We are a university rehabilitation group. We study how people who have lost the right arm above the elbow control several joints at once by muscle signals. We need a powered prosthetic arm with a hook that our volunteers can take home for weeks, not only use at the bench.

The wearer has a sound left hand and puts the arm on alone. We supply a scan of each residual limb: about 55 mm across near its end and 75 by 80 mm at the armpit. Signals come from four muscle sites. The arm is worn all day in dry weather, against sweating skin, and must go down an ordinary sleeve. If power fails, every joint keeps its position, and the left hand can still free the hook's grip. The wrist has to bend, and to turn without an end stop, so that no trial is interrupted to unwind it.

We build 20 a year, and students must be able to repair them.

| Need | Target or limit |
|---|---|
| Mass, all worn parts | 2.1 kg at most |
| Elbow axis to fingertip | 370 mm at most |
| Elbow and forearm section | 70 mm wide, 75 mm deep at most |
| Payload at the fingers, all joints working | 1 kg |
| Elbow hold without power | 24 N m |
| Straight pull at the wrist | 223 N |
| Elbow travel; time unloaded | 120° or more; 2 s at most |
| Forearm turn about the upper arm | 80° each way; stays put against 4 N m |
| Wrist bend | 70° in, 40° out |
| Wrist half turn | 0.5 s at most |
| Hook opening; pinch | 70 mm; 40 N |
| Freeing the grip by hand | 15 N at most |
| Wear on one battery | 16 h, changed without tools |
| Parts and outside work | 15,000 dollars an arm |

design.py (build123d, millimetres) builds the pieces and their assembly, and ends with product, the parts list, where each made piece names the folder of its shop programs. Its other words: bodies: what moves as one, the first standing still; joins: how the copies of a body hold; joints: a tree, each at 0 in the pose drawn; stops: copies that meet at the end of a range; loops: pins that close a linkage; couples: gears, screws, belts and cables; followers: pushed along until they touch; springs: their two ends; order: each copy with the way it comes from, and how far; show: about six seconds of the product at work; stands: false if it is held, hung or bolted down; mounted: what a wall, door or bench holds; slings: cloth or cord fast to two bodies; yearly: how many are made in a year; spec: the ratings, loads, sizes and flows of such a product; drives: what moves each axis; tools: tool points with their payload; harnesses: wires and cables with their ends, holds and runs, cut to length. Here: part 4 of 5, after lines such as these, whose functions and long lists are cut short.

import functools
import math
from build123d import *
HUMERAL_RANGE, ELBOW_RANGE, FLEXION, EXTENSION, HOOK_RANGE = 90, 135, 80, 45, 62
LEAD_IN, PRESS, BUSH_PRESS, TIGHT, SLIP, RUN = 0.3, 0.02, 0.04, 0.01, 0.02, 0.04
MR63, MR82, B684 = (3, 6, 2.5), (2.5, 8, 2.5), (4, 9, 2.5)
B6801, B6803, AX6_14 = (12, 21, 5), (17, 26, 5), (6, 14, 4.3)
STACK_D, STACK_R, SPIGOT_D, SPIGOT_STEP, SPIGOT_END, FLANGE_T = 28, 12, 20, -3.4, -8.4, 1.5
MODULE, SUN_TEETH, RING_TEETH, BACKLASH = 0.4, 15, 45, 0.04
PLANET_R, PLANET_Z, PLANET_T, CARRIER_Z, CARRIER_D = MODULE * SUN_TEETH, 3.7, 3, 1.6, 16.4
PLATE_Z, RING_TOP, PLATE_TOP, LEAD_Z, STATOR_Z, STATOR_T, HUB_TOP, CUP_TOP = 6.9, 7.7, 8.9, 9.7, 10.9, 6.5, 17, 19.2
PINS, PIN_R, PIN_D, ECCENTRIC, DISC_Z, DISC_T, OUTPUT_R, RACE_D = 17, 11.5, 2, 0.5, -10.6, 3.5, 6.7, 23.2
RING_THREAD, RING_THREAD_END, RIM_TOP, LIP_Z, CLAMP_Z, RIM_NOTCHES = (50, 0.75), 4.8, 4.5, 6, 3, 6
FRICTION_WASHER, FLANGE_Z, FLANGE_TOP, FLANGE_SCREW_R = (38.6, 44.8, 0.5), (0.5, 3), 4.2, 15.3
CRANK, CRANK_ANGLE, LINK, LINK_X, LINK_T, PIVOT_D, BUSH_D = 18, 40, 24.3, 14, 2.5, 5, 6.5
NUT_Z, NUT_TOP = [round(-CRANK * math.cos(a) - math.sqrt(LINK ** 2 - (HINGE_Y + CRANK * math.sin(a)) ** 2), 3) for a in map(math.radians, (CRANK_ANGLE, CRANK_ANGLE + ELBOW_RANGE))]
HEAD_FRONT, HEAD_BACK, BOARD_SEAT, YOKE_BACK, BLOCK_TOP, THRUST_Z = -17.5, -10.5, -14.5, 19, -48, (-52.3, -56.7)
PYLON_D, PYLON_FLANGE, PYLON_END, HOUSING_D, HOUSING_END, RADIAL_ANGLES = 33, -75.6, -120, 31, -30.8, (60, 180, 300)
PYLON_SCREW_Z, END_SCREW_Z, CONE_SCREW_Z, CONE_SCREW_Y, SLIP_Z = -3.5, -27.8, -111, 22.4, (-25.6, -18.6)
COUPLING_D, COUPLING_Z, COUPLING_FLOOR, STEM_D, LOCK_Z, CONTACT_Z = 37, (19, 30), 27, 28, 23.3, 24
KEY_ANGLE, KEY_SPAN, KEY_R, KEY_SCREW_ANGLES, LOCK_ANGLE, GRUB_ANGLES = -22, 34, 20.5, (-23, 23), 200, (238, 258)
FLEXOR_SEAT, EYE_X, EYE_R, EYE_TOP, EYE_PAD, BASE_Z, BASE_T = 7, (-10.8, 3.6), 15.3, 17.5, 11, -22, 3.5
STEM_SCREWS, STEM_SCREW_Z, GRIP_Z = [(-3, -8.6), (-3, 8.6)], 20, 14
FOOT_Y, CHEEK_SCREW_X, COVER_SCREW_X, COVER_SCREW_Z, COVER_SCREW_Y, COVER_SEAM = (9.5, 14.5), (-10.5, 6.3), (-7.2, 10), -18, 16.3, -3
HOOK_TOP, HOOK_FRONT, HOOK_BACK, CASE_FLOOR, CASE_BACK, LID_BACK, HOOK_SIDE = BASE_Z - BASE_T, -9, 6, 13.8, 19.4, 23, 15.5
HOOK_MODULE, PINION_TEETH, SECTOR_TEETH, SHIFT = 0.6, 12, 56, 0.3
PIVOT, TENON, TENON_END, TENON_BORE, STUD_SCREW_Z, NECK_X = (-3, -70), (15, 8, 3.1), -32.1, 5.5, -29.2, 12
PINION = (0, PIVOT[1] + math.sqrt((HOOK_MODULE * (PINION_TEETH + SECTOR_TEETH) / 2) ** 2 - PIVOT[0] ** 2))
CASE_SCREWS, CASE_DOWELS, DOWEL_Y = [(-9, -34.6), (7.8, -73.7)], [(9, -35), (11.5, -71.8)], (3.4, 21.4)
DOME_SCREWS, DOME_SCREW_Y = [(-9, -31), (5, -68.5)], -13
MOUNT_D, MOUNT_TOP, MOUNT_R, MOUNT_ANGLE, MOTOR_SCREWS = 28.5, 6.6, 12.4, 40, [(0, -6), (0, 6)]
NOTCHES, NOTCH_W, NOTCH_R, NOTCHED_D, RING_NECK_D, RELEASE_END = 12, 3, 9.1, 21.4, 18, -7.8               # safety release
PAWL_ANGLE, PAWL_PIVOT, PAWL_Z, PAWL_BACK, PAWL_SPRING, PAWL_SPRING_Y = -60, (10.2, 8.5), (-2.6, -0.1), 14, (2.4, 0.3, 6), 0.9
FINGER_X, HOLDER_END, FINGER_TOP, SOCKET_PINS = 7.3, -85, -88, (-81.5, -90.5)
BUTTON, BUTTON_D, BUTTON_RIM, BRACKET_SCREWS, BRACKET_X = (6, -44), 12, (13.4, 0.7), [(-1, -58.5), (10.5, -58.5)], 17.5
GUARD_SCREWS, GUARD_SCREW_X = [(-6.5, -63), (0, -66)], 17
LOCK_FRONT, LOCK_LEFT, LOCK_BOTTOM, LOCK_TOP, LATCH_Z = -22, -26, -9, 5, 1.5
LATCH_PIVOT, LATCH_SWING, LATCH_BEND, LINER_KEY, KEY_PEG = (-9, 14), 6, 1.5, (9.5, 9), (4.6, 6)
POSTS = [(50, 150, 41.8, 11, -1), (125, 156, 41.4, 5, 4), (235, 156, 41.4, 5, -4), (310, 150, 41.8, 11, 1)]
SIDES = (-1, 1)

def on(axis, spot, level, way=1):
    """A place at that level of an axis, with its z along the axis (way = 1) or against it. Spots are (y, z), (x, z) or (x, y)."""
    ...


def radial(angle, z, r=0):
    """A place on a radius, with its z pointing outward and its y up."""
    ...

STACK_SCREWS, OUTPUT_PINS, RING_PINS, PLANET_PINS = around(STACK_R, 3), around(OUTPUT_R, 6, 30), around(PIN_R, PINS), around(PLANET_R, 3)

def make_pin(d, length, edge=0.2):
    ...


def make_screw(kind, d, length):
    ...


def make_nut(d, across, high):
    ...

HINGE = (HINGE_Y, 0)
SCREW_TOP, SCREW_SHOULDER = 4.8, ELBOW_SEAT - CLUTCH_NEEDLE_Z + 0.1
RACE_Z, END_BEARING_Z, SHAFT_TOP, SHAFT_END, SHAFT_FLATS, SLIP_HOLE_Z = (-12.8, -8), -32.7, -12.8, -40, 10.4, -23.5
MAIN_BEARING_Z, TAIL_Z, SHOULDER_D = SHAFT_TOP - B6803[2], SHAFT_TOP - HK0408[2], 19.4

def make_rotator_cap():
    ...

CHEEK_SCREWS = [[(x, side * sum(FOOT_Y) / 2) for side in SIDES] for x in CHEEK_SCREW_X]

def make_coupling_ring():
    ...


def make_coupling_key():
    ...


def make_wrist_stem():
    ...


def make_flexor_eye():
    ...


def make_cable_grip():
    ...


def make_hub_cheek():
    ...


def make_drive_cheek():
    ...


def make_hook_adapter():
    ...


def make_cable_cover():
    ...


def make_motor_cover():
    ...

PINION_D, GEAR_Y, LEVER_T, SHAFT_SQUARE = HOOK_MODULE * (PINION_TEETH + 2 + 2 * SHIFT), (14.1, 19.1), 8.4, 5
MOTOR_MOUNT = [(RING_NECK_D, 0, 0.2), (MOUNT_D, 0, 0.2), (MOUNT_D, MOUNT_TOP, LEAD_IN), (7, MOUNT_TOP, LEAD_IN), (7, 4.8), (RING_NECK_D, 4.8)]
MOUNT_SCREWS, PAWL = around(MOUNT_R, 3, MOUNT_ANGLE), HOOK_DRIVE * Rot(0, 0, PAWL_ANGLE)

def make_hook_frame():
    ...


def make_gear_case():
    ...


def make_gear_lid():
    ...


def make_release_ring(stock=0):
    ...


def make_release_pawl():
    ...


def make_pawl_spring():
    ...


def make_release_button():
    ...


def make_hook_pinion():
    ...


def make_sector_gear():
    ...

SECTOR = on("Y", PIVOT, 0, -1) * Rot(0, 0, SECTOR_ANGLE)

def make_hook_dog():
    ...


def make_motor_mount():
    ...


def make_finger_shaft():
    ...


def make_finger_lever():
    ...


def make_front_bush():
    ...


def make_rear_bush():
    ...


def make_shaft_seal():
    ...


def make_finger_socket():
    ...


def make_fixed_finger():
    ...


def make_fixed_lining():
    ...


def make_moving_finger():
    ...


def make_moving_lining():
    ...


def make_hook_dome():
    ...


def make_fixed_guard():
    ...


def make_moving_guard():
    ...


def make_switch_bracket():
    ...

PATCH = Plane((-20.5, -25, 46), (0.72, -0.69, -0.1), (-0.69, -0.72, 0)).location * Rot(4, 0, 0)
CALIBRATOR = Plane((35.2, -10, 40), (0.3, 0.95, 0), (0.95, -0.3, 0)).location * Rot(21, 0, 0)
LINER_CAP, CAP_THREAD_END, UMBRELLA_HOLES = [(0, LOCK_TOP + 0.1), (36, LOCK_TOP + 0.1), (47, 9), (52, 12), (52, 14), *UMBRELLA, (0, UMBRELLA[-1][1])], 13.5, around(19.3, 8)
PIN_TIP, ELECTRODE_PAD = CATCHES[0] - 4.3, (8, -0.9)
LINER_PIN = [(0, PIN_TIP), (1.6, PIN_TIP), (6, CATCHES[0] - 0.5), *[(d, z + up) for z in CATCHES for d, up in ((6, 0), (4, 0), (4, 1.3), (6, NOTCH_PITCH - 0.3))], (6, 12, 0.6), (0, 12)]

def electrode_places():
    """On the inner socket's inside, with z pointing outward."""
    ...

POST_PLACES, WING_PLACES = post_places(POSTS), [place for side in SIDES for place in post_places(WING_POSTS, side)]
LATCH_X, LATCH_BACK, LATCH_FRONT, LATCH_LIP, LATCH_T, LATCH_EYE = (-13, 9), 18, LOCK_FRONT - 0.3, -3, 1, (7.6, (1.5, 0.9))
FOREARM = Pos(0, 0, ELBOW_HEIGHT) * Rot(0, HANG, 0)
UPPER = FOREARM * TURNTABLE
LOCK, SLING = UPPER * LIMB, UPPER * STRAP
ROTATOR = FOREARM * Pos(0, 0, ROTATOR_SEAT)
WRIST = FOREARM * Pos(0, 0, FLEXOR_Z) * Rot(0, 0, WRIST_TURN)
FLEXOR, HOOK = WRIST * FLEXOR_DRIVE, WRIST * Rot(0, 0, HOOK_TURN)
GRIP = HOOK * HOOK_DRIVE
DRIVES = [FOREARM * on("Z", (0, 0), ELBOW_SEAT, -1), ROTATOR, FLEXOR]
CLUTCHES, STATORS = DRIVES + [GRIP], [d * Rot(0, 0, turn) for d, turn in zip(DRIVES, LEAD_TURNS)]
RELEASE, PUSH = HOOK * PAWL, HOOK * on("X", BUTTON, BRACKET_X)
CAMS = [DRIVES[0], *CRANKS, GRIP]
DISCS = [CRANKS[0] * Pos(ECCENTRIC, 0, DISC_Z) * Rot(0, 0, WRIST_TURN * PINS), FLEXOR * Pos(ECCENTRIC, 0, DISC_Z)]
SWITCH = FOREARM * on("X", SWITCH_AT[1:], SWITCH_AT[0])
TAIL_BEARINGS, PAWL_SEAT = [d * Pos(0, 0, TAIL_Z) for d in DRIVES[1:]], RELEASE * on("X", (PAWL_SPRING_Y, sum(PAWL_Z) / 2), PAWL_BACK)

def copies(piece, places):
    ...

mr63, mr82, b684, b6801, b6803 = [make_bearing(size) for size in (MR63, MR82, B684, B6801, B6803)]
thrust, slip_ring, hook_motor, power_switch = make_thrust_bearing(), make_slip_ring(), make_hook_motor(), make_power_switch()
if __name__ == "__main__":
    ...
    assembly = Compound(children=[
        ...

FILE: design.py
        ROTATOR * Pos(0, 0, END_BEARING_Z) * b6801[1],  # End bearing outer-1
        ROTATOR * make_rotator_cap(),  # Rotator cap-1
        *copies(make_screw("sunk", 2, 4), [ROTATOR * radial(a, END_SCREW_Z, HOUSING_D / 2) for a in RADIAL_ANGLES]),  # End screw
        WRIST * make_coupling_ring(),  # Coupling ring-1
        WRIST * on("Z", (0, 0), COUPLING_FLOOR, -1) * make_nut(10, 13, 2.5),  # Coupling nut-1
        WRIST * Pos(0, 0, CONTACT_Z) * make_pin(6 - RUN, 3),  # Contact pads-1
        WRIST * Pos(0, 0, CONTACT_Z - 3) * make_pin(6 - RUN, 3),  # Contact pins-1
        WRIST * Rot(0, 0, KEY_ANGLE - 90) * Pos(0, 0, LOCK_Z) * make_coupling_key(),  # Coupling key-1
        WRIST * radial(KEY_ANGLE, LOCK_Z, KEY_R - 10.2) * make_pin(4, 10, 0.4),  # Key pin-1
        *copies(make_screw("sunk", 2, 6), [WRIST * radial(KEY_ANGLE + a, LOCK_Z, KEY_R - 0.1) for a in KEY_SCREW_ANGLES]),  # Key screw
        WRIST * radial(LOCK_ANGLE, LOCK_Z, COUPLING_D / 2) * make_screw("cap", 2.5, 8),  # Coupling screw-1
        *copies(make_screw("set", 3, 4), [WRIST * radial(a, LOCK_Z + 1, (STEM_D - RUN) / 2 + 4) for a in GRUB_ANGLES]),  # Set screw
        WRIST * make_wrist_stem(),  # Wrist stem-1
        *copies(make_screw("cap", 2.5, 6), [WRIST * Pos(*s, STEM_SCREW_Z) for s in STEM_SCREWS]),  # Stem screw
        WRIST * on("X", (0, GRIP_Z), EYE_X[0] + 1) * make_cable_grip(),  # Cable grip-1
        WRIST * make_flexor_eye(),  # Flexor eye-1
        WRIST * on("X", (0, 0), EYE_X[0]) * b6803[0],  # Hub bearing inner-1
        WRIST * on("X", (0, 0), EYE_X[0]) * b6803[1],  # Hub bearing outer-1
        WRIST * make_hub_cheek(),  # Hub cheek-1
        WRIST * make_drive_cheek(),  # Drive cheek-1
        *copies(make_pin(PIN_D + TIGHT, 10), [FLEXOR * Pos(*s, DISC_Z - 5) for s in OUTPUT_PINS]),  # Flexor pin
        WRIST * make_hook_adapter(),  # Hook adapter-1
        *copies(make_screw("sunk", 2.5, 8), [WRIST * on("Z", s, HOOK_TOP, -1) for pair in CHEEK_SCREWS for s in pair]),  # Cheek screw
        WRIST * make_cable_cover(),  # Cable cover-1
        WRIST * make_motor_cover(),  # Motor cover-1
        *copies(make_screw("sunk", 2, 6), [WRIST * on("Y", (x, COVER_SCREW_Z), s * COVER_SCREW_Y, s) for x in COVER_SCREW_X for s in SIDES]),  # Cover screw

        HOOK * make_hook_frame(),  # Hook frame-1
        HOOK * on("X", (0, STUD_SCREW_Z), NECK_X) * make_screw("cap", 3, 8),  # Stud screw-1
        HOOK * on("X", (0, STUD_SCREW_Z), -NECK_X, -1) * make_screw("sunk", 3, 8),  # Tenon screw-1
        HOOK * make_gear_case(),  # Gear case-1
        HOOK * make_gear_lid(),  # Gear lid-1
        *copies(make_pin(PIN_D + TIGHT, DOWEL_Y[1] - DOWEL_Y[0]), [HOOK * on("Y", s, DOWEL_Y[0]) for s in CASE_DOWELS]),  # Case dowel
        HOOK * on("Y", PINION, CASE_BACK) * mr82[0],  # Tail bearing inner-1
        HOOK * on("Y", PINION, CASE_BACK) * mr82[1],  # Tail bearing outer-1
        GRIP * make_release_ring(),  # Release ring-1
        GRIP * Pos(0, 0, RELEASE_END) * b684[0],  # Clutch bearing inner-1
        GRIP * Pos(0, 0, RELEASE_END) * b684[1],  # Clutch bearing outer-1
        RELEASE * make_release_pawl(),  # Release pawl-1
        RELEASE * Pos(*PAWL_PIVOT, PAWL_Z[1] - 6) * make_pin(PIN_D + TIGHT, 6),  # Pawl pin-1
        PAWL_SEAT * make_pawl_spring(),  # Pawl spring-1
        PUSH * make_release_button(),  # Release button-1
        *copies(make_screw("sunk", 2.5, 20), [HOOK * on("Y", s, LID_BACK) for s in CASE_SCREWS]),  # Case screw
        GRIP * make_hook_pinion(),  # Hook pinion-1
        GRIP * make_hook_dog(),  # Hook dog-1
        GRIP * make_motor_mount(),  # Motor mount-1
        *copies(make_screw("cap", 2, 12), [GRIP * Pos(*s, MOUNT_TOP) for s in MOUNT_SCREWS]),  # Mount screw
        GRIP * hook_motor[0],  # Hook motor-1
        GRIP * hook_motor[1],  # Hook motor shaft-1
        *copies(make_screw("sunk", 2, 5), [GRIP * on("Z", s, MOTOR_MOUNT[-1][1], -1) for s in MOTOR_SCREWS]),  # Motor screw
        HOOK * SECTOR * Pos(0, 0, -GEAR_Y[1]) * make_sector_gear(),  # Sector gear-1
        HOOK * SECTOR * Rot(180, 0, 0) * make_finger_shaft(),  # Finger shaft-1
        HOOK * on("Y", PIVOT, 0) * make_front_bush(),  # Front bush-1
        HOOK * on("Y", PIVOT, 0) * make_rear_bush(),  # Rear bush-1
        HOOK * on("Y", PIVOT, 11.7) * make_shaft_seal(),  # Shaft seal-1
        HOOK * make_finger_lever(),  # Finger lever-1
        *copies(make_finger_socket(), [HOOK * Pos(s * FINGER_X, 0, 0) for s in SIDES]),  # Finger socket
        *copies(make_pin(1.5, 8), [HOOK * on("Y", (s * FINGER_X, SOCKET_PINS[0]), -4) for s in SIDES]),  # Socket pin
        *copies(make_pin(1.5, 11), [HOOK * on("Y", (s * FINGER_X, SOCKET_PINS[1]), -5.5) for s in SIDES]),  # Finger pin
        HOOK * make_moving_finger(),  # Moving finger-1
        HOOK * make_fixed_finger(),  # Fixed finger-1
        HOOK * make_moving_lining(),  # Moving lining-1
        HOOK * make_fixed_lining(),  # Fixed lining-1
        HOOK * make_hook_dome(),  # Hook dome-1
        *copies(make_screw("cap", 2, 8), [HOOK * on("Y", s, DOME_SCREW_Y, -1) for s in DOME_SCREWS]),  # Dome screw
        HOOK * make_moving_guard(),  # Moving guard-1
        HOOK * make_fixed_guard(),  # Fixed guard-1
        *copies(make_screw("sunk", 2, 5), [HOOK * on("X", p, s * GUARD_SCREW_X, s) for s, p in zip(SIDES, GUARD_SCREWS)]),  # Guard screw
        HOOK * make_switch_bracket(),  # Switch bracket-1
        *copies(make_screw("pan", 2, 5), [HOOK * on("X", s, BRACKET_X) for s in BRACKET_SCREWS]),  # Bracket screw
    ])


# ---------------------------------------------------------------- product
def at(frame, x=0, y=0, z=0):
    return [round(v, 3) for v in (frame * Pos(x, y, z)).position]


def way(frame, x=0, y=0, z=0):
    return [round(v, 6) for v in ((frame * Pos(x, y, z)).position - frame.position).normalized()]


def move(frame, x=0, y=0, z=0):
    return [round(v, 3) for v in (frame * Pos(x, y, z)).position - frame.position]


def one(*pieces, k=1):
    return [f"{piece}-{k}" for piece in pieces]


def some(piece, first, last):
    return [f"{piece}-{k}" for k in range(first, last + 1)]


def lot(piece, size, k=1):
    """The k-th set of so many copies."""
    return some(piece, size * (k - 1) + 1, size * k)


def made(material, finish, *pieces, **more):
    return {piece: {"folder": piece.lower().replace(" ", "_"), "material": material, "finish": finish, **more} for piece in pieces}


def unit(name, material, finish, grams, *pieces, **more):
    return {piece: {"bought": name, "material": material, "finish": finish, "grams": round(grams / len(pieces), 2), **more} for piece in pieces}


def bearing(piece, name, size, grams):
    return unit("ball bearing {} {} x {} x {}".format(name, *size), "bearing steel", "bright steel", grams, piece + " inner", piece + " outer")


def thread(male, d, pitch, a, b, spot=(0, 0)):
    return {"male": male, "d": d, "pitch": pitch, "from": [*spot, a], "to": [*spot, b]}


def put(names, frame, x=0, y=0, z=0, travel=40):
    return {"put": [names] if isinstance(names, str) else names, "from": way(frame, x, y, z), "travel": travel}


def rings(piece, k=1):
    return one(piece + " inner", piece + " outer", k=k)


def joined(how, names, others):
    names = [names] if isinstance(names, str) else names
    return [[a, b, how] for a, b in zip(names, [others] * len(names) if isinstance(others, str) else others)]


def hinge(name, parent, body, frame, **more):
    return {"name": name, "type": "hinge", "on": parent, "moves": body, "at": at(frame), "axis": way(frame, z=1), **more}


ALLOY, SOFT_ALLOY, STEEL, STAINLESS = "aluminium 7075-T6", "aluminium 6061-T6", "alloy steel 42CrMo4", "stainless steel 303"
BLACK_ANODISED, BLACK_PLASTIC = "#1b1c1f anodised aluminium", "#141517 plastic"
MOTOR = "frameless outer-rotor brushless motor 22 x 6.5, wound to order, 14 poles of N35SH arcs 3.9 x 6.2 x 0.7, 14.8 V, 400 KV, 0.034 N m rated, Hall sensors"
GEAR_MOTOR = "coreless DC gear motor 20 x 27, 15 V, 60 rpm, 0.95 N m and 0.7 A at stall"
NEEDLE_BEARING = "drawn cup needle bearing HK0408, 4 x 8 x 8"
ROLLER_SCREW, SLIDE_SWITCH = "differential roller screw 8 x 1, 3 kN, machined ends", "slide switch SPST 28 V 6 A, right-angle tags"
PIECES = {
    **made("foam", "#0c0d10 fabric", "Cuff front", "Cuff back"),
    **made("fabric", "#111114 fabric", "Chest strap", "Loop keeper"),
    **made("leather", "#1e2124 leather", "Leather tab"),
    **made("foam", "#8c969c foam", "Shoulder pad"),
    **made("foam", "#b08f74 fabric", "Armpit pad", "Pad cover"),
    **made("PA12", "#202329 gloss paint", "Outer socket", "Socket hatch"),
    **made("PA12", "#d9dad6 plastic", "Inner socket"),
    **made("PETG", "clear", "Front wing", "Back wing"),
    **made("silicone", "#9aa3a8 rubber", "Liner"),
    **made(SOFT_ALLOY, "#17788c anodised aluminium", "Liner cap", threads=[thread(False, 6, 1, LINER_CAP[0][1], CAP_THREAD_END)]),
    **made(STAINLESS, "stainless steel", "Liner pin", threads=[thread(True, 6, 1, LINER_CAP[0][1], LINER_PIN[-1][1])]),
    **made("stainless steel 316", "stainless steel", "Electrode"),
    **made("brass C360", "#c4a888 brass", "Release button"),
    **made("phenolic laminate", "#6b4a2b plastic", "Friction washer"),
    **made(STAINLESS, "stainless steel", "Turntable flange"),
    **made("PA12", "#24272b plastic", "Lock body", "Latch guide"),
    **made("PA12", "#b9b9bb plastic", "Latch tab"),
    **made("stainless steel 17-4PH", "stainless steel", "Latch"),
    **made("stainless spring steel 301", "stainless steel", "Latch spring", "Pawl spring"),
    **made("spring steel", "bright steel", "Clutch spring"),
    **made(SOFT_ALLOY, "#c2a24c anodised aluminium", "Clamp ring", threads=[thread(False, *RING_THREAD, 0, RING_THREAD_END)]),
    **made(ALLOY, "aluminium", "Turntable plate", threads=[thread(True, *RING_THREAD, -0.5, RIM_TOP)]),
    **made(ALLOY, "#2468c8 anodised aluminium", "Coupling ring"),
    **made(SOFT_ALLOY, "#d8321e anodised aluminium", "Coupling key"),
    **made(ALLOY, "aluminium", "Hinge head", "Outer side plate", "Inner side plate", "Bearing block", "Pylon", "Motor plate", "Rotator housing", "Rotator cap",
           "Flexor eye", "Hub cheek", "Drive cheek", "Hook adapter", "Motor mount"),
    **made(ALLOY, BLACK_ANODISED, "Socket collar", "Elbow yoke", "Wrist stem", "Gear case", "Gear lid"),
    **made(ALLOY, "#6f736f anodised aluminium", "Hook frame", "Finger lever"),
    **made(ALLOY, "polished aluminium", "Moving finger", "Fixed finger"),
    **made("rubber NBR", "#26292e rubber", "Moving lining", "Fixed lining", "Extension pad"),
    **made("rubber NBR", "#98989a rubber", "Flexion pad"),
    **made("PA12", "#121315 gloss paint", "Front shell", "Rear shell", "Wrist cone", "Hook dome"),
    **made("PA12", BLACK_PLASTIC, "Elbow cap", "Battery cover", "Cable cover", "Motor cover", "Moving guard", "Fixed guard", "Switch bracket", "Cable clip", "Cable grip"),
    **made(STEEL, "blackened steel", "Elbow link"),
    **made(STEEL, "bright steel", "Planet carrier", "Ring gear", "Motor shaft", "Hook pinion", "Hook dog", "Sector gear", "Finger shaft"),
    **made(STEEL, "bright steel", "Nut carriage", threads=[thread(False, 16, 1, -5, 5)]),
    **made(STEEL, "bright steel", "Rotator shaft", threads=[thread(True, 10, 0.75, -37.1, SHAFT_END)]),
    **made(STAINLESS, "stainless steel", "Screw collar", threads=[thread(False, 5, 0.8, 3, 10)]),
    **made(STEEL, "nickel", "Finger socket"),
    **made("tool steel O1", "bright steel", "Clutch ring", "Clutch cam", "Eccentric shaft", "Cycloid disc", "Release ring"),
    **made("wear steel 450 HB", "bright steel", "Release pawl"),
    **made("free-cutting steel 11SMnPb30", "blackened steel", "Rotor cup"),
    **made("phosphor bronze", "bronze", "Planet", "Link bush", "Hinge bush", "Guide roller", "Front bush", "Rear bush"),
    **made("FR4", "green", "Signal board", "Controller board", "Driver board"),
    **made("rubber CR", "#131416 rubber", "Elbow bellows"),

    **unit("nylon webbing 20 wide, 190 long", "fabric", "#1d2024 fabric", 3, "Sleeve webbing"),
    **unit("nylon webbing 20 wide, 200 long", "fabric", "#1d2024 fabric", 3.5, "Chest webbing"),
    **unit("nylon webbing 25 wide, 230 and 200 long, sewn to a Y", "fabric", "#1d2024 fabric", 9, "Back webbing"),
    **unit("binding tape 4.5 wide, 155 long", "fabric", "#17191d fabric", 0.4, "Front hem"), **unit("binding tape 4.5 wide, 156 long", "fabric", "#17191d fabric", 0.4, "Back hem"),
    **unit("binding tape 4.5 wide, 220 long", "fabric", "#17191d fabric", 0.5, "Edge binding"),
    **unit("seam tape 3 wide, 110 long", "fabric", "#17191d fabric", 0.2, "Seam tape"),
    **unit("nylon webbing 25 wide, 200 long", "fabric", "#15161a fabric", 4, "Shoulder strap"), **unit("nylon webbing 25 wide, 45 long", "fabric", "#15161a fabric", 0.4, "Shoulder tail"),
    **unit("nylon webbing 20 wide, 105 long", "fabric", "#111114 fabric", 1.7, "Side strap"), **unit("binding tape 10 wide, 146 long", "fabric", "#b08f74 fabric", 0.8, "Pad binding"),
    **unit("three-bar webbing slide 20", "acetal (POM)", "black plastic", 0.7, "Side slide"), **unit("flat webbing loop 25", "acetal (POM)", "black plastic", 0.3, "Shoulder loop"),
    **unit("knitted matrix stockinette with a lengthwise polyester inlay, 75 wide, 120 long", "fabric", "#8b9398 fabric", 4.5, "Liner matrix"),
    **unit("polyester twine 0.5, 650 long", "fabric", "#d9dad6 fabric", 0.15, "Matrix tie"),
    **unit("hook tape 23 x 80", "fabric", "#141519 fabric", 1, "Hook tape"), **unit("loop tape 38 x 110", "fabric", "#08080a fabric", 1.5, "Loop tape"),
    **unit("binding post M3, barrel 4 x 3, head 9", "stainless steel", "stainless steel", 0.5, "Binding post", threads=[thread(False, 3, 0.5, -0.8, 3)]),
    **unit("large washer ISO 7093 M3, 3.2 x 9 x 0.8", "stainless steel", "blackened steel", 0.35, "Anchor washer"),
    **unit("spring-loaded contact 6 x 3.5, domed plunger, 1 mm stroke, 0.8 N, gilded", "brass", "gold", 0.25, "Contact stud"),
    **unit("nested wave spring 39 x 44.6, 2 turns 0.5 thick, 5 waves, 3.3 free, 400 N at 2.5", "stainless spring steel", "stainless steel", 2.9, "Wave spring"),
    **unit("neodymium disc magnet 6 x 2, magnetised across its diameter, north marked", "neodymium", "nickel", 0.4, "Sensor magnet"),
    **unit("self-adhesive loop tape 10 x 18", "fabric", "#b4b4c0 fabric", 0.1, "Loop patch"),
    **unit("rectangular webbing loop 44", "acetal (POM)", "black plastic", 2, "Strap loop"),
    **unit("sealed membrane key 10 x 18, momentary, with leads", "PET", "#adadad plastic", 0.6, "Calibration switch"),
    **unit(SLIDE_SWITCH, "PA6", "black plastic", 1, "Power switch"), **unit(SLIDE_SWITCH, "PA6", "black plastic", 0.1, "Power slider"),
    **unit("lithium-ion battery pack 4S 14.8 V 850 mAh in a hard case, with protection board, balancer, thermistor and contact pads", "lithium cell", "#30343a plastic", 76, "Battery"),
    **unit("sprung battery contact 5 A, gilded", "phosphor bronze", "gold", 0.4, "Battery contact"),
    **unit("absolute Hall angle sensor 3.3 V 12 bit, analogue output, with leads", "PBT", "black plastic", 1, "Angle sensor"),
    **unit(MOTOR, "copper on silicon steel", "copper", 16, "Stator"),
    **unit(MOTOR, "neodymium", "nickel", 1.9, "Magnet ring"),
    **unit(ROLLER_SCREW, "bearing steel", "bright steel", 25, "Roller screw",
           threads=[thread(True, 8, 1, BLOCK_TOP, SCREW_TOP), thread(True, 5, 0.8, SCREW_TOP, 9.5), thread(True, 6, 0.75, -60.5, SCREW_SHOULDER)]),
    **unit(ROLLER_SCREW, "bearing steel", "bright steel", 16, "Roller nut", threads=[thread(False, 8, 1, -7, 7), thread(True, 16, 1, -5, 7)]),
    **unit("needle thrust bearing AX 6 14 with washer CP 2 6 14, 6 x 14 x 4.3, 6.3 kN static", "bearing steel", "bright steel", 3.4, "Thrust bearing shaft side", "Thrust bearing housing side"),
    **unit("through-bore slip ring 14 x 27 x 7, 4 ways, 2 A", "PBT", "black plastic", 6, "Slip ring rotor", "Slip ring stator"),

    **unit("contact pad insert 6 x 3, 4 ways, 2 A, gilded", "brass", "gold", 0.3, "Contact pads"),
    **unit("sprung contact pin insert 6 x 3, 4 ways, 2 A, gilded, with leads", "brass", "gold", 0.3, "Contact pins"),
    **unit(GEAR_MOTOR, "steel", "zinc steel", 36, "Hook motor", threads=[thread(False, 2, 0.4, MOUNT_TOP, MOUNT_TOP + 4, s) for s in MOTOR_SCREWS]),
    **unit(GEAR_MOTOR, "steel", "bright steel", 1, "Hook motor shaft"),
    **bearing("Motor bearing", "MR63ZZ", MR63, 0.28), **bearing("Tail bearing", "MR82X", MR82, 0.52),
    **bearing("Clutch bearing", "618/4", B684, 0.65),
    **unit(NEEDLE_BEARING, "case-hardened sheet steel", "bright steel", 0.88, "Tail cup"), **unit(NEEDLE_BEARING, "bearing steel 100Cr6 needles in a steel cage", "bright steel", 0.72, "Tail needles"),
    **unit("bearing needles 1.5 x 4, set of 13", "bearing steel", "bright steel", 0.72, "Clutch needles"),
    **unit("bearing needles 1.5 x 4, set of 14", "bearing steel", "bright steel", 0.78, "Disc needles"),
    **bearing("Main bearing", "6803-2RS", B6803, 7.5), **bearing("Hub bearing", "6803-2RS", B6803, 7.5), **bearing("End bearing", "6801-2RS", B6801, 6),
    **unit("bearing roller 2.5 x 4", "bearing steel", "bright steel", 0.15, "Clutch roller"),
    **unit("bearing roller 2 x 4", "bearing steel", "bright steel", 0.1, "Ring roller"),
    **unit("hardened dowel 2 m6 x 6", "bearing steel", "bright steel", 0.15, "Rotator pin"),
    **unit("hardened dowel 2 m6 x 10", "bearing steel", "bright steel", 0.24, "Flexor pin"),
    **unit("hardened dowel 3 m6 x 8", "bearing steel", "bright steel", 0.44, "Frame dowel"),
    **unit("spring pin ISO 8752 1.5 x 8", "spring steel", "stainless steel", 0.08, "Socket pin"),
    **unit("spring pin ISO 8752 1.5 x 11", "spring steel", "stainless steel", 0.1, "Finger pin"),
    **unit("spring pin ISO 8752 3 x 10", "spring steel", "stainless steel", 0.35, "Latch pin"),
    **unit("bearing shim ring 3 x 3.9 x 0.5", "steel", "bright steel", 0.02, "Rotor shim"),
    **unit("nylon spacer 2.2 x 4 x 2", "PA6", "white plastic", 0.02, "Controller spacer"),
    **unit("nylon spacer 2.2 x 4 x 1", "PA6", "white plastic", 0.01, "Driver spacer"),
    **unit("panel nut M10 x 0.75, 13 across", "steel", "zinc steel", 1.3, "Coupling nut", threads=[thread(False, 10, 0.75, 0, 2.5)]),
    **{piece: {"bought": name} for piece, name in {
        "Lock screw": "TAPPING 2.2x6.5", "Board screw": "ISO7045 M2x4", "Clip screw": "ISO7045 M2x4", "Controller screw": "ISO7045 M2x6", "Bracket screw": "ISO7045 M2x5", "Clamp screw": "ISO4026 M3x5",
        "Flange screw": "ISO10642 M2.5x10", "Pylon screw": "ISO4762 M2.5x8", "Stem screw": "ISO4762 M2.5x6", "Stack screw": "ISO4762 M2x12", "Mount screw": "ISO4762 M2x12",
        "Stud screw": "ISO4762 M3x8", "Yoke screw": "ISO10642 M3x8", "Frame screw": "ISO10642 M2.5x6", "Cheek screw": "ISO10642 M2.5x8", "Sensor screw": "ISO10642 M2x5",
        "Housing screw": "ISO10642 M2x5", "End screw": "ISO10642 M2x4", "Motor screw": "ISO10642 M2x5", "Set screw": "ISO4026 M3x4", "Thrust nut": "ISO4035 M6x0.75",
        "Stop pin": "ISO2338 4x6", "Hinge pin": "ISO2338 5x10", "Crank pin": "ISO2338 5x10", "Planet pin": "ISO2338 2x5", "Key pin": "ISO2338 4x10",
        "Block dowel": "ISO2338 3x8", "Case dowel": "ISO2338 2x18", "Pawl pin": "ISO2338 2x6",
        "Tenon screw": "ISO10642 M3x8", "Post screw": "ISO10642 M3x6", "Anchor screw": "ISO7380 M3x6", "Anchor insert": "INSERT M3x4",
        "Wing screw": "ISO7380 M3x8", "Spring screw": "ISO4026 M5x5", "Spring insert": "INSERT M5x5", "Shaft seal": "ORING 6.2x1"}.items()},
    **{piece: {"bought": name, "finish": "blackened steel"} for piece, name in {
        "Cap screw": "ISO4762 M2x8", "Dome screw": "ISO4762 M2x8", "Coupling screw": "ISO4762 M2.5x8", "Shell screw": "ISO10642 M2x8", "Cover screw": "ISO10642 M2x6",
        "Key screw": "ISO10642 M2x6", "Guard screw": "ISO10642 M2x5", "Case screw": "ISO10642 M2.5x20", "Hatch screw": "TAPPING 2.2x6.5"}.items()},
}

AXES = ("elbow", "rotator", "flexor")


def drive_case(k):
    return [*one("Clutch ring", "Ring gear", "Motor plate", "Stator", k=k), *lot("Stack screw", 3, k), *lot("Motor bearing outer", 2, k)]


def clutch(k):
    return [f"Clutch cam-{k}", *lot("Clutch roller", 6, k), *lot("Clutch spring", 3, k)]


def carrier(k):
    return [*clutch(k), *one("Planet carrier", "Clutch needles", k=k), *lot("Planet pin", 3, k)]


BODIES = {
    "socket": ["Outer socket-1"],
    "latch": one("Latch", "Latch tab"),
    "elbow housing": [*one("Elbow yoke", "Clamp ring", "Clamp screw", "Turntable plate", "Stop pin", "Elbow cap", "Elbow bellows", "Sensor magnet", "Wave spring"), *lot("Friction washer", 2), *lot("Yoke screw", 4),
                      *lot("Cap screw", 2), *lot("Hinge bush", 2), *lot("Crank pin", 2), *one("Cable clip", "Clip screw", k=2)],
    "forearm": [*one("Hinge head", "Angle sensor", "Sensor screw", "Flexion pad", "Extension pad", "Outer side plate", "Inner side plate", "Bearing block", "Pylon", "Controller board",
                     "Driver board", "Front shell", "Rear shell", "Wrist cone", "Battery", "Battery cover", "Power switch", "Rotator housing", "Main bearing outer",
                     "Slip ring stator", "End bearing outer", "Rotator cap", "Cable clip", "Clip screw"), *lot("Hinge pin", 2), *lot("Frame screw", 8), *lot("Frame dowel", 4), *lot("Block dowel", 4),
                *lot("Thrust bearing housing side", 2), *lot("Pylon screw", 4), *lot("Controller spacer", 4), *lot("Controller screw", 4), *lot("Driver spacer", 2),
                *some("Board screw", 4, 5), *lot("Shell screw", 9), *lot("Battery contact", 2), *drive_case(1), *drive_case(2), *lot("Ring roller", PINS), *lot("Housing screw", 3), *lot("End screw", 3)],
    "slider": ["Power slider-1"],
    "carriage": [*one("Nut carriage", "Roller nut"), *lot("Guide roller", 2)],
    "outer link": ["Elbow link-1", *lot("Link bush", 2)],
    "inner link": ["Elbow link-2", *lot("Link bush", 2, 2)],
    "elbow shaft": [*one("Roller screw", "Screw collar", "Thrust nut"), *lot("Thrust bearing shaft side", 2), *carrier(1)],
    **{f"{name} shaft": [*one("Eccentric shaft", "Disc needles", "Tail needles", k=k), *carrier(k + 1)] for k, name in enumerate(AXES[1:], 1)},
    **{f"{name} disc": one("Cycloid disc", k=k) for k, name in enumerate(AXES[1:], 1)},
    **{f"{name} rotor": [*one("Motor shaft", "Rotor cup", "Magnet ring", "Rotor shim", k=k), *lot("Motor bearing inner", 2, k)] for k, name in enumerate(AXES, 1)},
    **{f"{name} planet {i}": [planet] for k, name in enumerate(AXES, 1) for i, planet in enumerate(lot("Planet", 3, k), 1)},
    "coupling": [*one("Rotator shaft", "Tail cup", "Main bearing inner", "Slip ring rotor", "End bearing inner", "Coupling ring", "Coupling nut", "Contact pads", "Contact pins",
                      "Coupling key", "Key pin", "Coupling screw", "Wrist stem", "Flexor eye", "Cable grip", "Hub bearing outer"), "Main bearing outer-2", *lot("Rotator pin", 6),
                 *lot("Key screw", 2), *lot("Set screw", 2), *lot("Stem screw", 2), *lot("Ring roller", PINS, 2)],
    "hand": [*one("Hook adapter", "Hub cheek", "Drive cheek", "Hub bearing inner", "Cable cover", "Motor cover", "Hook frame", "Stud screw", "Gear case", "Gear lid", "Motor mount",
                  "Hook motor", "Front bush", "Rear bush", "Shaft seal", "Fixed finger", "Fixed lining", "Hook dome", "Moving guard", "Fixed guard", "Switch bracket", "Tenon screw", "Pawl pin", "Pawl spring"),
             *one("Main bearing inner", "Driver board", "Finger socket", "Socket pin", "Finger pin", "Tail cup", k=2), *lot("Case dowel", 2), *drive_case(3),
             "Tail bearing outer-1", *lot("Flexor pin", 6), *lot("Cheek screw", 4), *lot("Cover screw", 4), *lot("Driver spacer", 2, 2), *some("Board screw", 6, 7),
             *lot("Case screw", 2), *lot("Mount screw", 3), *lot("Motor screw", 2), *lot("Dome screw", 2), *lot("Guard screw", 2), *lot("Bracket screw", 2)],
    "hook pinion": [*one("Hook pinion", "Hook dog", "Hook motor shaft", "Tail bearing inner", "Clutch bearing inner"), *clutch(4)],
    "release ring": one("Release ring", "Clutch bearing outer"), "release pawl": ["Release pawl-1"], "release button": ["Release button-1"],
    "finger": one("Finger lever", "Finger shaft", "Sector gear", "Finger socket", "Socket pin", "Finger pin", "Moving finger", "Moving lining"),
}

ELBOW, TRUNNION = FOREARM * on("X", HINGE, 0, -1), FOREARM * on("X", (0, NUT_Z), 0)
BUTTON_TRAVEL = BRACKET_X - HOOK_SIDE
JOINTS = [
    hinge("humeral rotation", "socket", "elbow housing", UPPER * Pos(0, 0, sum(FLANGE_Z) / 2), range=[-HUMERAL_RANGE, HUMERAL_RANGE], holds_by=["Friction washer-2", "Turntable flange-1"]),
    hinge("elbow", "elbow housing", "forearm", ELBOW, range=[0, ELBOW_RANGE]),
    hinge("wrist rotation", "forearm", "coupling", ROTATOR * Pos(0, 0, MAIN_BEARING_Z)),
    hinge("wrist flexion", "coupling", "hand", WRIST * on("X", (0, 0), 0), range=[-EXTENSION, FLEXION]),
    hinge("hook", "hand", "finger", HOOK * on("Y", PIVOT, 0), range=[0, HOOK_RANGE]),
    {"name": "carriage", "type": "slide", "on": "forearm", "moves": "carriage", "at": at(TRUNNION), "axis": way(FOREARM, z=1)},
    hinge("outer link", "carriage", "outer link", TRUNNION * Pos(0, 0, -LINK_X)),
    hinge("inner link", "carriage", "inner link", TRUNNION * Pos(0, 0, LINK_X)),
    *[hinge(f"{name} {part}", link, f"{name} {part}", frame * Pos(0, 0, z)) for name, link, frame in zip(AXES, ("forearm", "forearm", "hand"), DRIVES) for part, z in (("shaft", SPIGOT_END), ("rotor", STATOR_Z))],
    *[hinge(f"{name} planet {i}", f"{name} shaft", f"{name} planet {i}", frame * Pos(*spot, PLANET_Z + PLANET_T / 2)) for name, frame in zip(AXES, DRIVES) for i, spot in enumerate(PLANET_PINS, 1)],
    *[hinge(f"{name} disc", f"{name} shaft", f"{name} disc", frame) for name, frame in zip(AXES[1:], DISCS)],
    hinge("hook pinion", "hand", "hook pinion", HOOK * on("Y", PINION, GEAR_Y[0])),
    {"name": "hook release", "type": "slide", "on": "hand", "moves": "release button", "at": at(PUSH), "axis": way(PUSH, z=-1), "range": [0, BUTTON_TRAVEL]},
    hinge("release pawl", "hand", "release pawl", RELEASE * Pos(*PAWL_PIVOT, sum(PAWL_Z) / 2), range=[0, 11]),
    hinge("release ring", "hand", "release ring", GRIP * Pos(0, 0, RELEASE_END / 2), after={"hook release": BUTTON_TRAVEL}, holds_by=one("Release pawl", "Release ring")),
    hinge("latch", "socket", "latch", LOCK * on("Z", LATCH_PIVOT, LATCH_Z + LATCH_T / 2, -1), range=[0, LATCH_SWING]),
    {"name": "power", "type": "slide", "on": "forearm", "moves": "slider", "at": at(SWITCH, z=4), "axis": way(SWITCH, y=-1), "range": [0, 3.5], "holds_by": one("Power switch", "Power slider")},
]
COUPLES = [
    {"follows": "elbow shaft", "drive": "carriage", "ratio": 360, "between": ["Roller screw-1", "Roller nut-1"], "unit": True},
    {"follows": "rotator shaft", "drive": "wrist rotation", "ratio": 1 - PINS, "between": ["Cycloid disc-1", "Rotator pin-1"], "planet": True},
    {"follows": "rotator disc", "drive": "rotator shaft", "ratio": PINS / (1 - PINS), "between": ["Cycloid disc-1", "Ring roller-12"], "planet": True},
    {"follows": "flexor shaft", "drive": "wrist flexion", "ratio": -PINS, "between": ["Cycloid disc-2", "Flexor pin-1"], "planet": True},
    {"follows": "flexor disc", "drive": "flexor shaft", "ratio": -1, "between": ["Cycloid disc-2", f"Ring roller-{2 * PINS}"], "planet": True},
    *[{"follows": f"{name} planet {i}", "drive": f"{name} shaft", "ratio": -RING_TEETH / SUN_TEETH, "between": [planet, f"Ring gear-{k}"], "planet": True}
      for k, name in enumerate(AXES, 1) for i, planet in enumerate(lot("Planet", 3, k), 1)],
    *[{"follows": f"{name} rotor", "drive": f"{name} shaft", "ratio": 1 + RING_TEETH / SUN_TEETH, "between": [f"Motor shaft-{k}", f"Planet-{3 * k}"], "planet": True} for k, name in enumerate(AXES, 1)],
    {"follows": "hook pinion", "drive": "hook", "ratio": -SECTOR_TEETH / PINION_TEETH, "between": ["Hook pinion-1", "Sector gear-1"]},
]

JOINS = [
    *joined("sew", one("Cuff back", "Sleeve webbing", "Chest webbing", "Front hem", "Edge binding", "Seam tape"), "Cuff front-1"), *joined("sew", one("Back webbing", "Back hem"), "Cuff back-1"),
    *joined("sew", one("Loop keeper", "Shoulder strap"), "Chest webbing-1"), *joined("sew", one("Chest strap", "Shoulder strap"), "Back webbing-1"),
    *joined("glue", one("Cuff front", "Cuff back"), "Shoulder pad-1"),
    *joined("sew", one("Leather tab", "Loop tape", "Armpit pad", "Pad cover"), "Chest strap-1"), *joined("sew", "Hook tape-1", "Leather tab-1"),
    # The keeper is sewn round the loop; the strap runs through it, and its hook tape closes on the loop tape
    *joined("sew", one("Loop keeper", "Side strap", "Shoulder strap"), one("Strap loop", "Side slide", "Shoulder loop")),
    *joined("sew", one("Cuff front", "Cuff back"), "Side strap-1"), *joined("sew", "Shoulder tail-1", "Chest webbing-1"), *joined("sew", lot("Pad binding", 2), "Armpit pad-1"),
    # Medium thread locker, which a spanner undoes; every machine screw in metal has it too
    *joined("glue", one("Thrust nut", "Screw collar", "Roller nut", "Coupling nut", "Liner pin"), one("Roller screw", "Roller screw", "Nut carriage", "Rotator shaft", "Liner cap")),
    *joined("glue", one("Socket collar", "Loop patch", "Calibration switch"), "Outer socket-1"),
    *joined("glue", lot("Contact stud", 9) + one("Front wing", "Back wing"), "Inner socket-1"), *joined("overmould", "Liner cap-1", "Liner-1"), *joined("glue", lot("Electrode", 9), "Liner-1"),      # silicone adhesive seals them
    *joined("tie", "Matrix tie-1", "Liner matrix-1"), *joined("overmould", "Liner matrix-1", "Liner-1"),
    *joined("press", lot("Anchor insert", 2), "Outer socket-1"), *joined("press", one("Latch pin", "Spring insert"), "Lock body-1"), *joined("press", ["Pawl pin-1", *lot("Case dowel", 2)], "Gear case-1"),
    *joined("glue", one("Friction washer", "Cable grip"), one("Turntable plate", "Flexor eye")),
    *joined("press", one("Stop pin", "Key pin", "Front bush", "Rear bush"), one("Turntable plate", "Coupling key", "Hook frame", "Gear case")),
    *joined("glue", one("Latch tab", "Sensor magnet", "Flexion pad", "Extension pad", "Battery", "Power switch", "Slip ring rotor", "Slip ring stator", "Contact pads",
                        "Contact pins", "Moving lining", "Fixed lining"),
            one("Latch", "Elbow cap", "Hinge head", "Bearing block", "Battery cover", "Rear shell", "Rotator shaft", "Rotator housing", "Rotator shaft",
                "Wrist stem", "Moving finger", "Fixed finger")),
    *joined("glue", one("Elbow cap", "Rear shell"), "Elbow bellows-1"),
    *joined("snap", "Battery cover-1", "Rear shell-1"), *joined("glue", lot("Battery contact", 2), "Rear shell-1"),
    # Bushes are reamed again once they are in. Bearings and 2 mm dowels, whose fits are light, go in with retaining compound
    *joined("press", lot("Hinge bush", 2) + lot("Crank pin", 2), "Elbow yoke-1"), *joined("press", lot("Hinge pin", 2) + lot("Frame dowel", 4), "Hinge head-1"),
    *joined("press", lot("Block dowel", 4), "Bearing block-1"), *joined("press", lot("Link bush", 2), "Elbow link-1"), *joined("press", lot("Link bush", 2, 2), "Elbow link-2"),
    *joined("press", one("Clutch bearing outer", "Tail bearing outer"), one("Release ring", "Gear lid")), *joined("glue", one("Clutch bearing inner", "Tail bearing inner"), "Hook pinion-1"),
    *[join for k in (1, 2, 3) for join in (
        *joined("press", lot("Planet pin", 3, k), f"Planet carrier-{k}"), *joined("press", lot("Motor bearing outer", 2, k), f"Motor plate-{k}"),
        *joined("glue", [*lot("Motor bearing inner", 2, k), f"Rotor cup-{k}"], f"Motor shaft-{k}"), *joined("glue", one("Stator", "Magnet ring", k=k), one("Motor plate", "Rotor cup", k=k)))],
    *joined("press", lot("Tail cup", 2), one("Rotator shaft", "Hub cheek")), *joined("press", lot("Main bearing outer", 2), one("Rotator housing", "Flexor eye")),
    *joined("glue", "Main bearing inner-1", "Rotator shaft-1"), *joined("press", "Main bearing inner-2", "Clutch ring-3"),
    *joined("press", rings("End bearing") + rings("Hub bearing"), one("Rotator shaft", "Rotator cap", "Hub cheek", "Flexor eye")),
    *joined("press", lot("Rotator pin", 6), "Rotator shaft-1"), *joined("press", lot("Flexor pin", 6), "Hub cheek-1"),
    *joined("press", lot("Finger socket", 2), one("Finger lever", "Hook frame")), *joined("glue", one("Moving finger", "Fixed finger"), lot("Finger socket", 2)),
    *joined("press", lot("Socket pin", 2) + lot("Finger pin", 2), lot("Finger socket", 2) * 2),
]


def clutch_steps(k):
    frame = CLUTCHES[k - 1]
    springs = [put(spring, CAMS[k - 1] * Rot(0, 0, 120 * i), y=1, travel=8) for i, spring in enumerate(lot("Clutch spring", 3, k))]
    return [{"group": f"cam {k}", "steps": [{"put": [f"Clutch cam-{k}"]}, *springs]}, *[put(names, frame, z=1, travel=15) for names in (f"@cam {k}", lot("Clutch roller", 6, k))]]


def drive_groups(k):
    frame = DRIVES[k - 1]
    return [{"group": f"carrier {k}", "steps": [{"put": [f"Planet carrier-{k}"]}, put(lot("Planet pin", 3, k), frame, z=1)]},
            {"group": f"motor hub {k}", "steps": [{"put": [f"Motor plate-{k}"]}, put(rings("Motor bearing", 2 * k - 1), frame, z=-1), put(rings("Motor bearing", 2 * k), frame, z=1),
                                                  put(f"Motor shaft-{k}", frame, z=-1)]},
            {"group": f"rotor {k}", "steps": [{"put": [f"Rotor cup-{k}"]}, put(f"Magnet ring-{k}", frame, z=-1)]}]


def drive_steps(k):
    return clutch_steps(k) + [put(names, DRIVES[k - 1], z=1, travel=25) for names in (
        f"@carrier {k}", f"Ring gear-{k}", lot("Planet", 3, k), f"@motor hub {k}", lot("Stack screw", 3, k), f"Stator-{k}", f"Rotor shim-{k}", f"@rotor {k}")]


def radial_steps(piece, frame, angles):
    return [put(f"{piece}-{k}", frame * radial(angle, 0), z=1, travel=15) for k, angle in enumerate(angles, 1)]


ORDER = [
    *[{"group": f"clutch ring {k}", "steps": [{"put": [f"Clutch ring-{k}"]}, put(f"Clutch needles-{k}", frame, z=-1)]} for k, frame in enumerate(DRIVES, 1)],
    {"group": "release ring", "steps": [{"put": ["Release ring-1"]}, put(rings("Clutch bearing"), GRIP, z=-1)]},
    *[group for k in (1, 2, 3) for group in drive_groups(k)],
    *[{"group": f"disc {k}", "steps": [{"put": [f"Cycloid disc-{k}"]}, put(f"Disc needles-{k}", frame, z=1), put(f"Eccentric shaft-{k}", frame, z=1)]} for k, frame in enumerate(DISCS, 1)],
    *[{"group": f"link {k}", "steps": [{"put": [f"Elbow link-{k}"]}, put(lot("Link bush", 2, k), FOREARM, x=1)]} for k in (1, 2)],
    {"group": "output", "steps": [
        {"put": ["Rotator shaft-1"]}, put(one("Tail cup", "Tail needles"), ROTATOR, z=1), put(lot("Rotator pin", 6), ROTATOR, z=1),
        put(one("Slip ring rotor", "Slip ring stator"), ROTATOR, z=-1), put("Contact pads-1", ROTATOR, z=-1)]},
    {"group": "end cap", "steps": [{"put": ["Rotator cap-1"]}, put(rings("End bearing"), ROTATOR, z=1)]},
    {"group": "rotator", "steps": [
        {"put": ["Rotator housing-1"]}, put("@clutch ring 2", ROTATOR, z=1), *[put(names, ROTATOR, z=-1) for names in ("@disc 1", lot("Ring roller", PINS), rings("Main bearing"), "@output", "@end cap")],
        *radial_steps("End screw", ROTATOR, RADIAL_ANGLES), *drive_steps(2)]},
    {"group": "hook motor", "steps": [
        {"put": one("Hook motor", "Hook motor shaft")}, put("Motor mount-1", GRIP, z=-1), put(lot("Motor screw", 2), GRIP, z=-1), put("Hook dog-1", GRIP, z=-1)]},
    {"group": "gear lid", "steps": [{"put": ["Gear lid-1"]}, put(rings("Tail bearing"), HOOK, y=-1)]},
    *[{"group": f"{name} finger", "steps": [{"put": [f"{name.title()} finger-1"]}, put(f"{name.title()} lining-1", HOOK, x=-side), put(f"Finger socket-{k}", HOOK, z=1), put(f"Finger pin-{k}", HOOK, y=1),
                                            put(holder, HOOK, z=1), put(f"Socket pin-{k}", HOOK, y=1)]}
      for k, side, name, holder in ((1, -1, "moving", "Finger lever-1"), (2, 1, "fixed", "Hook frame-1"))],
    {"group": "hook", "steps": [
        {"put": ["Gear case-1"]}, *[put(name, HOOK, y=-1) for name in (lot("Case dowel", 2), "Pawl pin-1", "Shaft seal-1", "Rear bush-1", "@release ring", "Release pawl-1", "Pawl spring-1")],
        put("Hook pinion-1", HOOK, y=1), *clutch_steps(4),
        put("@hook motor", HOOK, y=-1), put(lot("Mount screw", 3), HOOK, y=-1), put("Finger shaft-1", HOOK, y=1), put("Sector gear-1", HOOK, y=1), put("@gear lid", HOOK, y=1),
        put("@moving finger", HOOK, y=-1, travel=60), put("@fixed finger", HOOK, y=-1, travel=60), put("Front bush-1", HOOK, y=-1), put(lot("Case screw", 2), HOOK, y=1),
        *[put(names, HOOK, x=1) for names in ("Release button-1", "Switch bracket-1", lot("Bracket screw", 2), "Fixed guard-1", "Guard screw-2")],
        put("Moving guard-1", HOOK, x=-1), put("Guard screw-1", HOOK, x=-1)]},
    {"group": "hub cheek", "steps": [{"put": ["Hub cheek-1"]}, put(one("Tail cup", "Tail needles", k=2), WRIST, x=1), put(lot("Flexor pin", 6), WRIST, x=1)]},
    {"group": "hand", "steps": [
        {"put": ["Flexor eye-1"]}, put(rings("Hub bearing"), WRIST, x=-1), put("@hub cheek", WRIST, x=-1),
        *[put(names, WRIST, x=1) for names in ("@disc 2", lot("Ring roller", PINS, 2), rings("Main bearing", 2), "Drive cheek-1", "@clutch ring 3")], *drive_steps(3),
        {"group": "adapter", "steps": [{"put": ["Hook adapter-1"]}, *[put(names, WRIST, z=1) for names in (lot("Driver spacer", 2, 2), "Driver board-2", some("Board screw", 6, 7))]]},
        put("@adapter", WRIST, z=-1), put(lot("Cheek screw", 4), WRIST, z=-1), *[put(names, WRIST, z=1) for names in ("Wrist stem-1", lot("Stem screw", 2), "Contact pins-1")],
        put("Cable grip-1", WRIST, x=-1), put("@hook", WRIST, z=-1), put("Tenon screw-1", HOOK, x=-1), put("Stud screw-1", HOOK, x=1),
        put("Hook dome-1", HOOK, y=-1), put(lot("Dome screw", 2), HOOK, y=-1),
        put("Cable cover-1", WRIST, x=-1), put("Motor cover-1", WRIST, x=1), put(["Cover screw-1", "Cover screw-3"], WRIST, y=-1), put(["Cover screw-2", "Cover screw-4"], WRIST, y=1)]},
    {"group": "key", "steps": [{"put": ["Coupling key-1"]}, *radial_steps("Key pin", WRIST, [KEY_ANGLE])]},
    {"group": "screw", "steps": [{"put": one("Roller screw", "Roller nut")}, put("Nut carriage-1", FOREARM, z=1, travel=60), put("Screw collar-1", FOREARM, z=1)]},
    {"group": "hinge", "steps": [
        {"put": ["Elbow yoke-1"]}, *[put(f"Hinge bush-{k}", FOREARM, x=side) for k, side in enumerate(SIDES, 1)], put("Hinge head-1", FOREARM, y=-1),
        *[put([f"Hinge pin-{k}", *lot("Frame dowel", 2, k)], FOREARM, x=side) for k, side in enumerate(SIDES, 1)], put("Flexion pad-1", FOREARM, y=-1)]},
    {"group": "cap", "steps": [{"put": ["Elbow cap-1"]}, put("Sensor magnet-1", FOREARM, x=-1, travel=20)]},
    {"group": "rear shell", "steps": [{"put": ["Rear shell-1"]}, put(lot("Battery contact", 2), FOREARM, x=-1, travel=15), put(one("Power switch", "Power slider"), FOREARM, x=-1, travel=15)]},
    {"group": "battery", "steps": [{"put": ["Battery-1"]}, put("Battery cover-1", FOREARM, y=1)]},
    {"group": "lock", "steps": [
        {"put": ["Lock body-1"]}, *[put(names, LOCK, y=-1) for names in ("Latch-1", "Latch guide-1", lot("Lock screw", 3))], put("Latch pin-1", LOCK, z=1),
        *[put(name, LOCK, x=-1) for name in one("Spring insert", "Latch spring", "Spring screw")]]},
    {"group": "inner socket", "steps": [{"put": ["Inner socket-1"]}, *[put(f"Contact stud-{k}", UPPER * p, z=-1, travel=15) for k, p in enumerate(electrode_places(), 1)]]},
    {"group": "liner", "steps": [{"put": ["Liner cap-1"]}, *[{"put": [name], "in_place": "tied"} for name in one("Liner matrix", "Matrix tie")], {"put": ["Liner-1"], "in_place": "poured"},
                                 *[put(f"Electrode-{k}", UPPER * p, z=-1, travel=15) for k, p in enumerate(electrode_places(), 1)], put("Liner pin-1", LOCK, z=-1)]},
    {"group": "socket", "steps": [
        {"put": ["Socket collar-1"]}, *[put(names, UPPER, z=-1) for names in ("Clamp ring-1", "Wave spring-1", "Friction washer-2", "Turntable flange-1", lot("Flange screw", 6))],
        *[put(names, UPPER, z=1) for names in ("Signal board-1", lot("Board screw", 3), "Outer socket-1")], put(lot("Anchor insert", 2), UPPER, y=1),
        put("Loop patch-1", UPPER * PATCH, z=1), put("Calibration switch-1", UPPER * CALIBRATOR, z=1), put("@lock", LOCK, y=0.1, z=1, travel=170), put(some("Lock screw", 4, 5), LOCK, z=1, travel=170),
        put("Latch tab-1", LOCK, y=-1), put("@inner socket", UPPER, x=0.055, z=1, travel=150),
        *[put(f"{piece}-{k}", UPPER * p, z=side, travel=15) for k, p in enumerate(POST_PLACES, 1) for piece, side in zip(("Binding post", "Post screw"), SIDES)],
        put("Socket hatch-1", UPPER, y=1), put(lot("Hatch screw", 2), UPPER, y=1), put("Front wing-1", UPPER, y=-1), put("Back wing-1", UPPER, y=1),
        *[put(name, UPPER * p, z=side, travel=15) for k, p in enumerate(WING_PLACES, 1) for name, side in zip((f"Binding post-{len(POSTS) + k}", f"Wing screw-{k}"), SIDES)]]},

    {"put": ["Bearing block-1"]}, put(lot("Block dowel", 2), FOREARM, x=-1), put(lot("Block dowel", 2, 2), FOREARM, x=1),
    put(one("Thrust bearing shaft side", "Thrust bearing housing side"), FOREARM, z=1), put("Extension pad-1", FOREARM, z=1), put("@screw", FOREARM, z=1),
    put(one("Thrust bearing shaft side", "Thrust bearing housing side", k=2), FOREARM, z=-1), put("Thrust nut-1", FOREARM, z=-1), put("@clutch ring 1", FOREARM, z=-1), *drive_steps(1),
    put("@link 1", FOREARM, x=-1), put("@link 2", FOREARM, x=1), put("@hinge", FOREARM, z=1, travel=60),
    *[put(names, FOREARM, x=side) for k, side, plate in ((1, -1, "Outer side plate-1"), (2, 1, "Inner side plate-1")) for names in (one("Crank pin", "Guide roller", k=k), plate, lot("Frame screw", 4, k))],
    put("Angle sensor-1", FOREARM, x=1), put("Sensor screw-1", FOREARM, x=1),
    put("Pylon-1", FOREARM, z=-1), put(lot("Pylon screw", 4), FOREARM, z=-1, travel=60), put("@rotator", FOREARM, z=-1), *radial_steps("Housing screw", ROTATOR, RADIAL_ANGLES),
    *[put(names, FOREARM, y=-1) for names in (lot("Controller spacer", 4), "Controller board-1", lot("Controller screw", 4))],
    *[put(names, FOREARM, y=1) for names in (lot("Driver spacer", 2), "Driver board-1", some("Board screw", 4, 5))],
    put(lot("Cable clip", 2), FOREARM, x=-1), put(lot("Clip screw", 2), FOREARM, x=-1), put("@cap", FOREARM, z=1), put(lot("Cap screw", 2), FOREARM, y=1),
    *[put(names, UPPER, z=1) for names in ("Turntable plate-1", lot("Yoke screw", 4), "Stop pin-1", "Friction washer-1")],
    put("Wrist cone-1", FOREARM, z=-1, travel=60), put("Shell screw-9", FOREARM, y=1),
    put("@rear shell", FOREARM, y=1), put(["Shell screw-5", "Shell screw-7"], FOREARM, x=-1), put(["Shell screw-6", "Shell screw-8"], FOREARM, x=1),
    put("Front shell-1", FOREARM, y=-1), put(["Shell screw-1", "Shell screw-3"], FOREARM, x=-1), put(["Shell screw-2", "Shell screw-4"], FOREARM, x=1), put("Elbow bellows-1", FOREARM, y=1, travel=50),
    *[put(name, FOREARM, z=-1) for name in ("Coupling ring-1", "Coupling nut-1", "@hand")], put("@key", WRIST * radial(KEY_ANGLE, 0), z=1),
    *radial_steps("Key screw", WRIST, [KEY_ANGLE + a for a in KEY_SCREW_ANGLES]), *radial_steps("Coupling screw", WRIST, [LOCK_ANGLE]), *radial_steps("Set screw", WRIST, GRUB_ANGLES),
    put("@socket", UPPER, z=1), put("Clamp screw-1", UPPER, y=1), put("@battery", FOREARM, y=1),
    {"put": ["@liner"], "path": [move(LOCK, z=LOCK_TOP - PIN_TIP + 1), move(UPPER, x=6, z=130), move(UPPER, x=60, z=220)], "aside": {name: move(LOCK, *[-v for v in LATCH_EYE[1]]) for name in BODIES["latch"]}},
    put("Shoulder pad-1", UPPER, z=1),
    {"group": "cuff front", "steps": [{"put": ["Cuff front-1"]}, *[put(name, UPPER, y=-1) for name in one("Front hem", "Edge binding", "Seam tape", "Sleeve webbing", "Chest webbing", "Loop keeper")]]},
    {"group": "cuff back", "steps": [{"put": ["Cuff back-1"]}, put(one("Back hem", "Back webbing"), UPPER, y=1)]},
    put("@cuff front", UPPER, y=-1, travel=100), *[put(names, UPPER, y=1, travel=100) for names in ("@cuff back", lot("Anchor washer", 2), lot("Anchor screw", 2))],
    {"group": "shoulder strap", "steps": [{"put": ["Shoulder loop-1"]}, {"put": ["Shoulder strap-1"], "in_place": "threaded"}]},
    put("@shoulder strap", UPPER, z=1, travel=60), put("Shoulder tail-1", UPPER, y=-1), *[put(name, UPPER, x=-1, z=1) for name in one("Side strap", "Side slide")],
    put("Strap loop-1", SLING, x=-1, travel=30), {"put": ["Chest strap-1"], "in_place": "threaded"},
    put("Armpit pad-1", SLING, x=-1), put("Pad cover-1", SLING, x=1), *[put(name, SLING, z=1, travel=60) for name in one("Loop tape", "Leather tab", "Hook tape")],
    *[put(f"Pad binding-{k}", SLING, z=side) for k, side in enumerate(SIDES, 1)],
]

# ---------------------------------------------------------------- wiring; only the wires beside the elbow show
# 14.8 V, 3 A fuse: battery, contacts and power switch to the controller. The switch cuts all drives; the clutches then hold, and the hook's button frees its grip.
# 14.8 V, 1 A time-lag fuse, with CAN: controller to the rotator's driver, and through slip ring and coupling contacts to the flexor's.
# Pattern recognition runs one drive at a time. A wrist driver draws 0.9 A at length; its 2 A peak lasts less than a stroke, 0.7 s, which fuse, wires and plugs bear.
# 14.8 V, 0.25 A fuse, with CAN: controller to the signal board, which reads the electrodes and the calibration key.
# 3.3 V, 0.5 A: a step-down module on each board, also for the Hall sensors and the elbow's angle sensor. All four take 35 mA from the pack: 16 h leave a third of it for the motors.
# Elbow motor: bridge U4 of the controller. Wrist motors: U4 of each driver. Hook motor: U5 of the flexor's driver, through a plug under the dome.
# U5 reports the hook's current, which sets the pinch; the driver switches off 0.2 s after a stall, and the clutch holds.
# The flexor counts Hall steps from its metal stops, 4 degrees past full flexion and 1 past full extension.
BUS = [("+14V8", "red"), ("GND", "black"), ("CANH", "yellow"), ("CANL", "white")]
HOOK_LEADS = [("HOOK_A", "red"), ("HOOK_B", "blue")]
MOTOR_LEADS = [("U", "red"), ("V", "black"), ("W", "white"), ("+3V3", "orange"), ("GND", "grey"), ("HALL1", "yellow"), ("HALL2", "green"), ("HALL3", "blue")]


def plug(board_copy, ref, **more):
    return {"board": board_copy, "ref": ref, **more}


def end(copy, how, frame, point, out, row, pitch=0.8):
    return {"on": copy, "by": how, "at": at(frame, *point), "out": way(frame, *out), "row": way(frame, *row), "pitch": pitch}


def taped(copy, frame, point, along, how="tape"):
    return {"by": how, "on": copy, "at": at(frame, *point), "along": way(frame, *along)}


def led(frame, *points):
    return [at(frame, *point) for point in points]


def harness(name, after, ends, runs, wires, holds={}):
    return {"name": name, "after": after, "ends": ends, "holds": holds, "runs": runs, "wires": wires}


def bus(name, after, a, b, via, supply="VM", amps=0.9, cover="twisted", **holds):
    wires = [[supply if k == 1 else net, f"a.{k}", f"b.{k}", f"AWG30 flex {colour}", amps if k < 3 else 0.03] for k, (net, colour) in enumerate(BUS, 1)]
    return harness(name, after, {"a": a, "b": b}, [{"via": ["a", *via, "b"], "cover": cover} if cover else ["a", *via, "b"]], wires, holds)
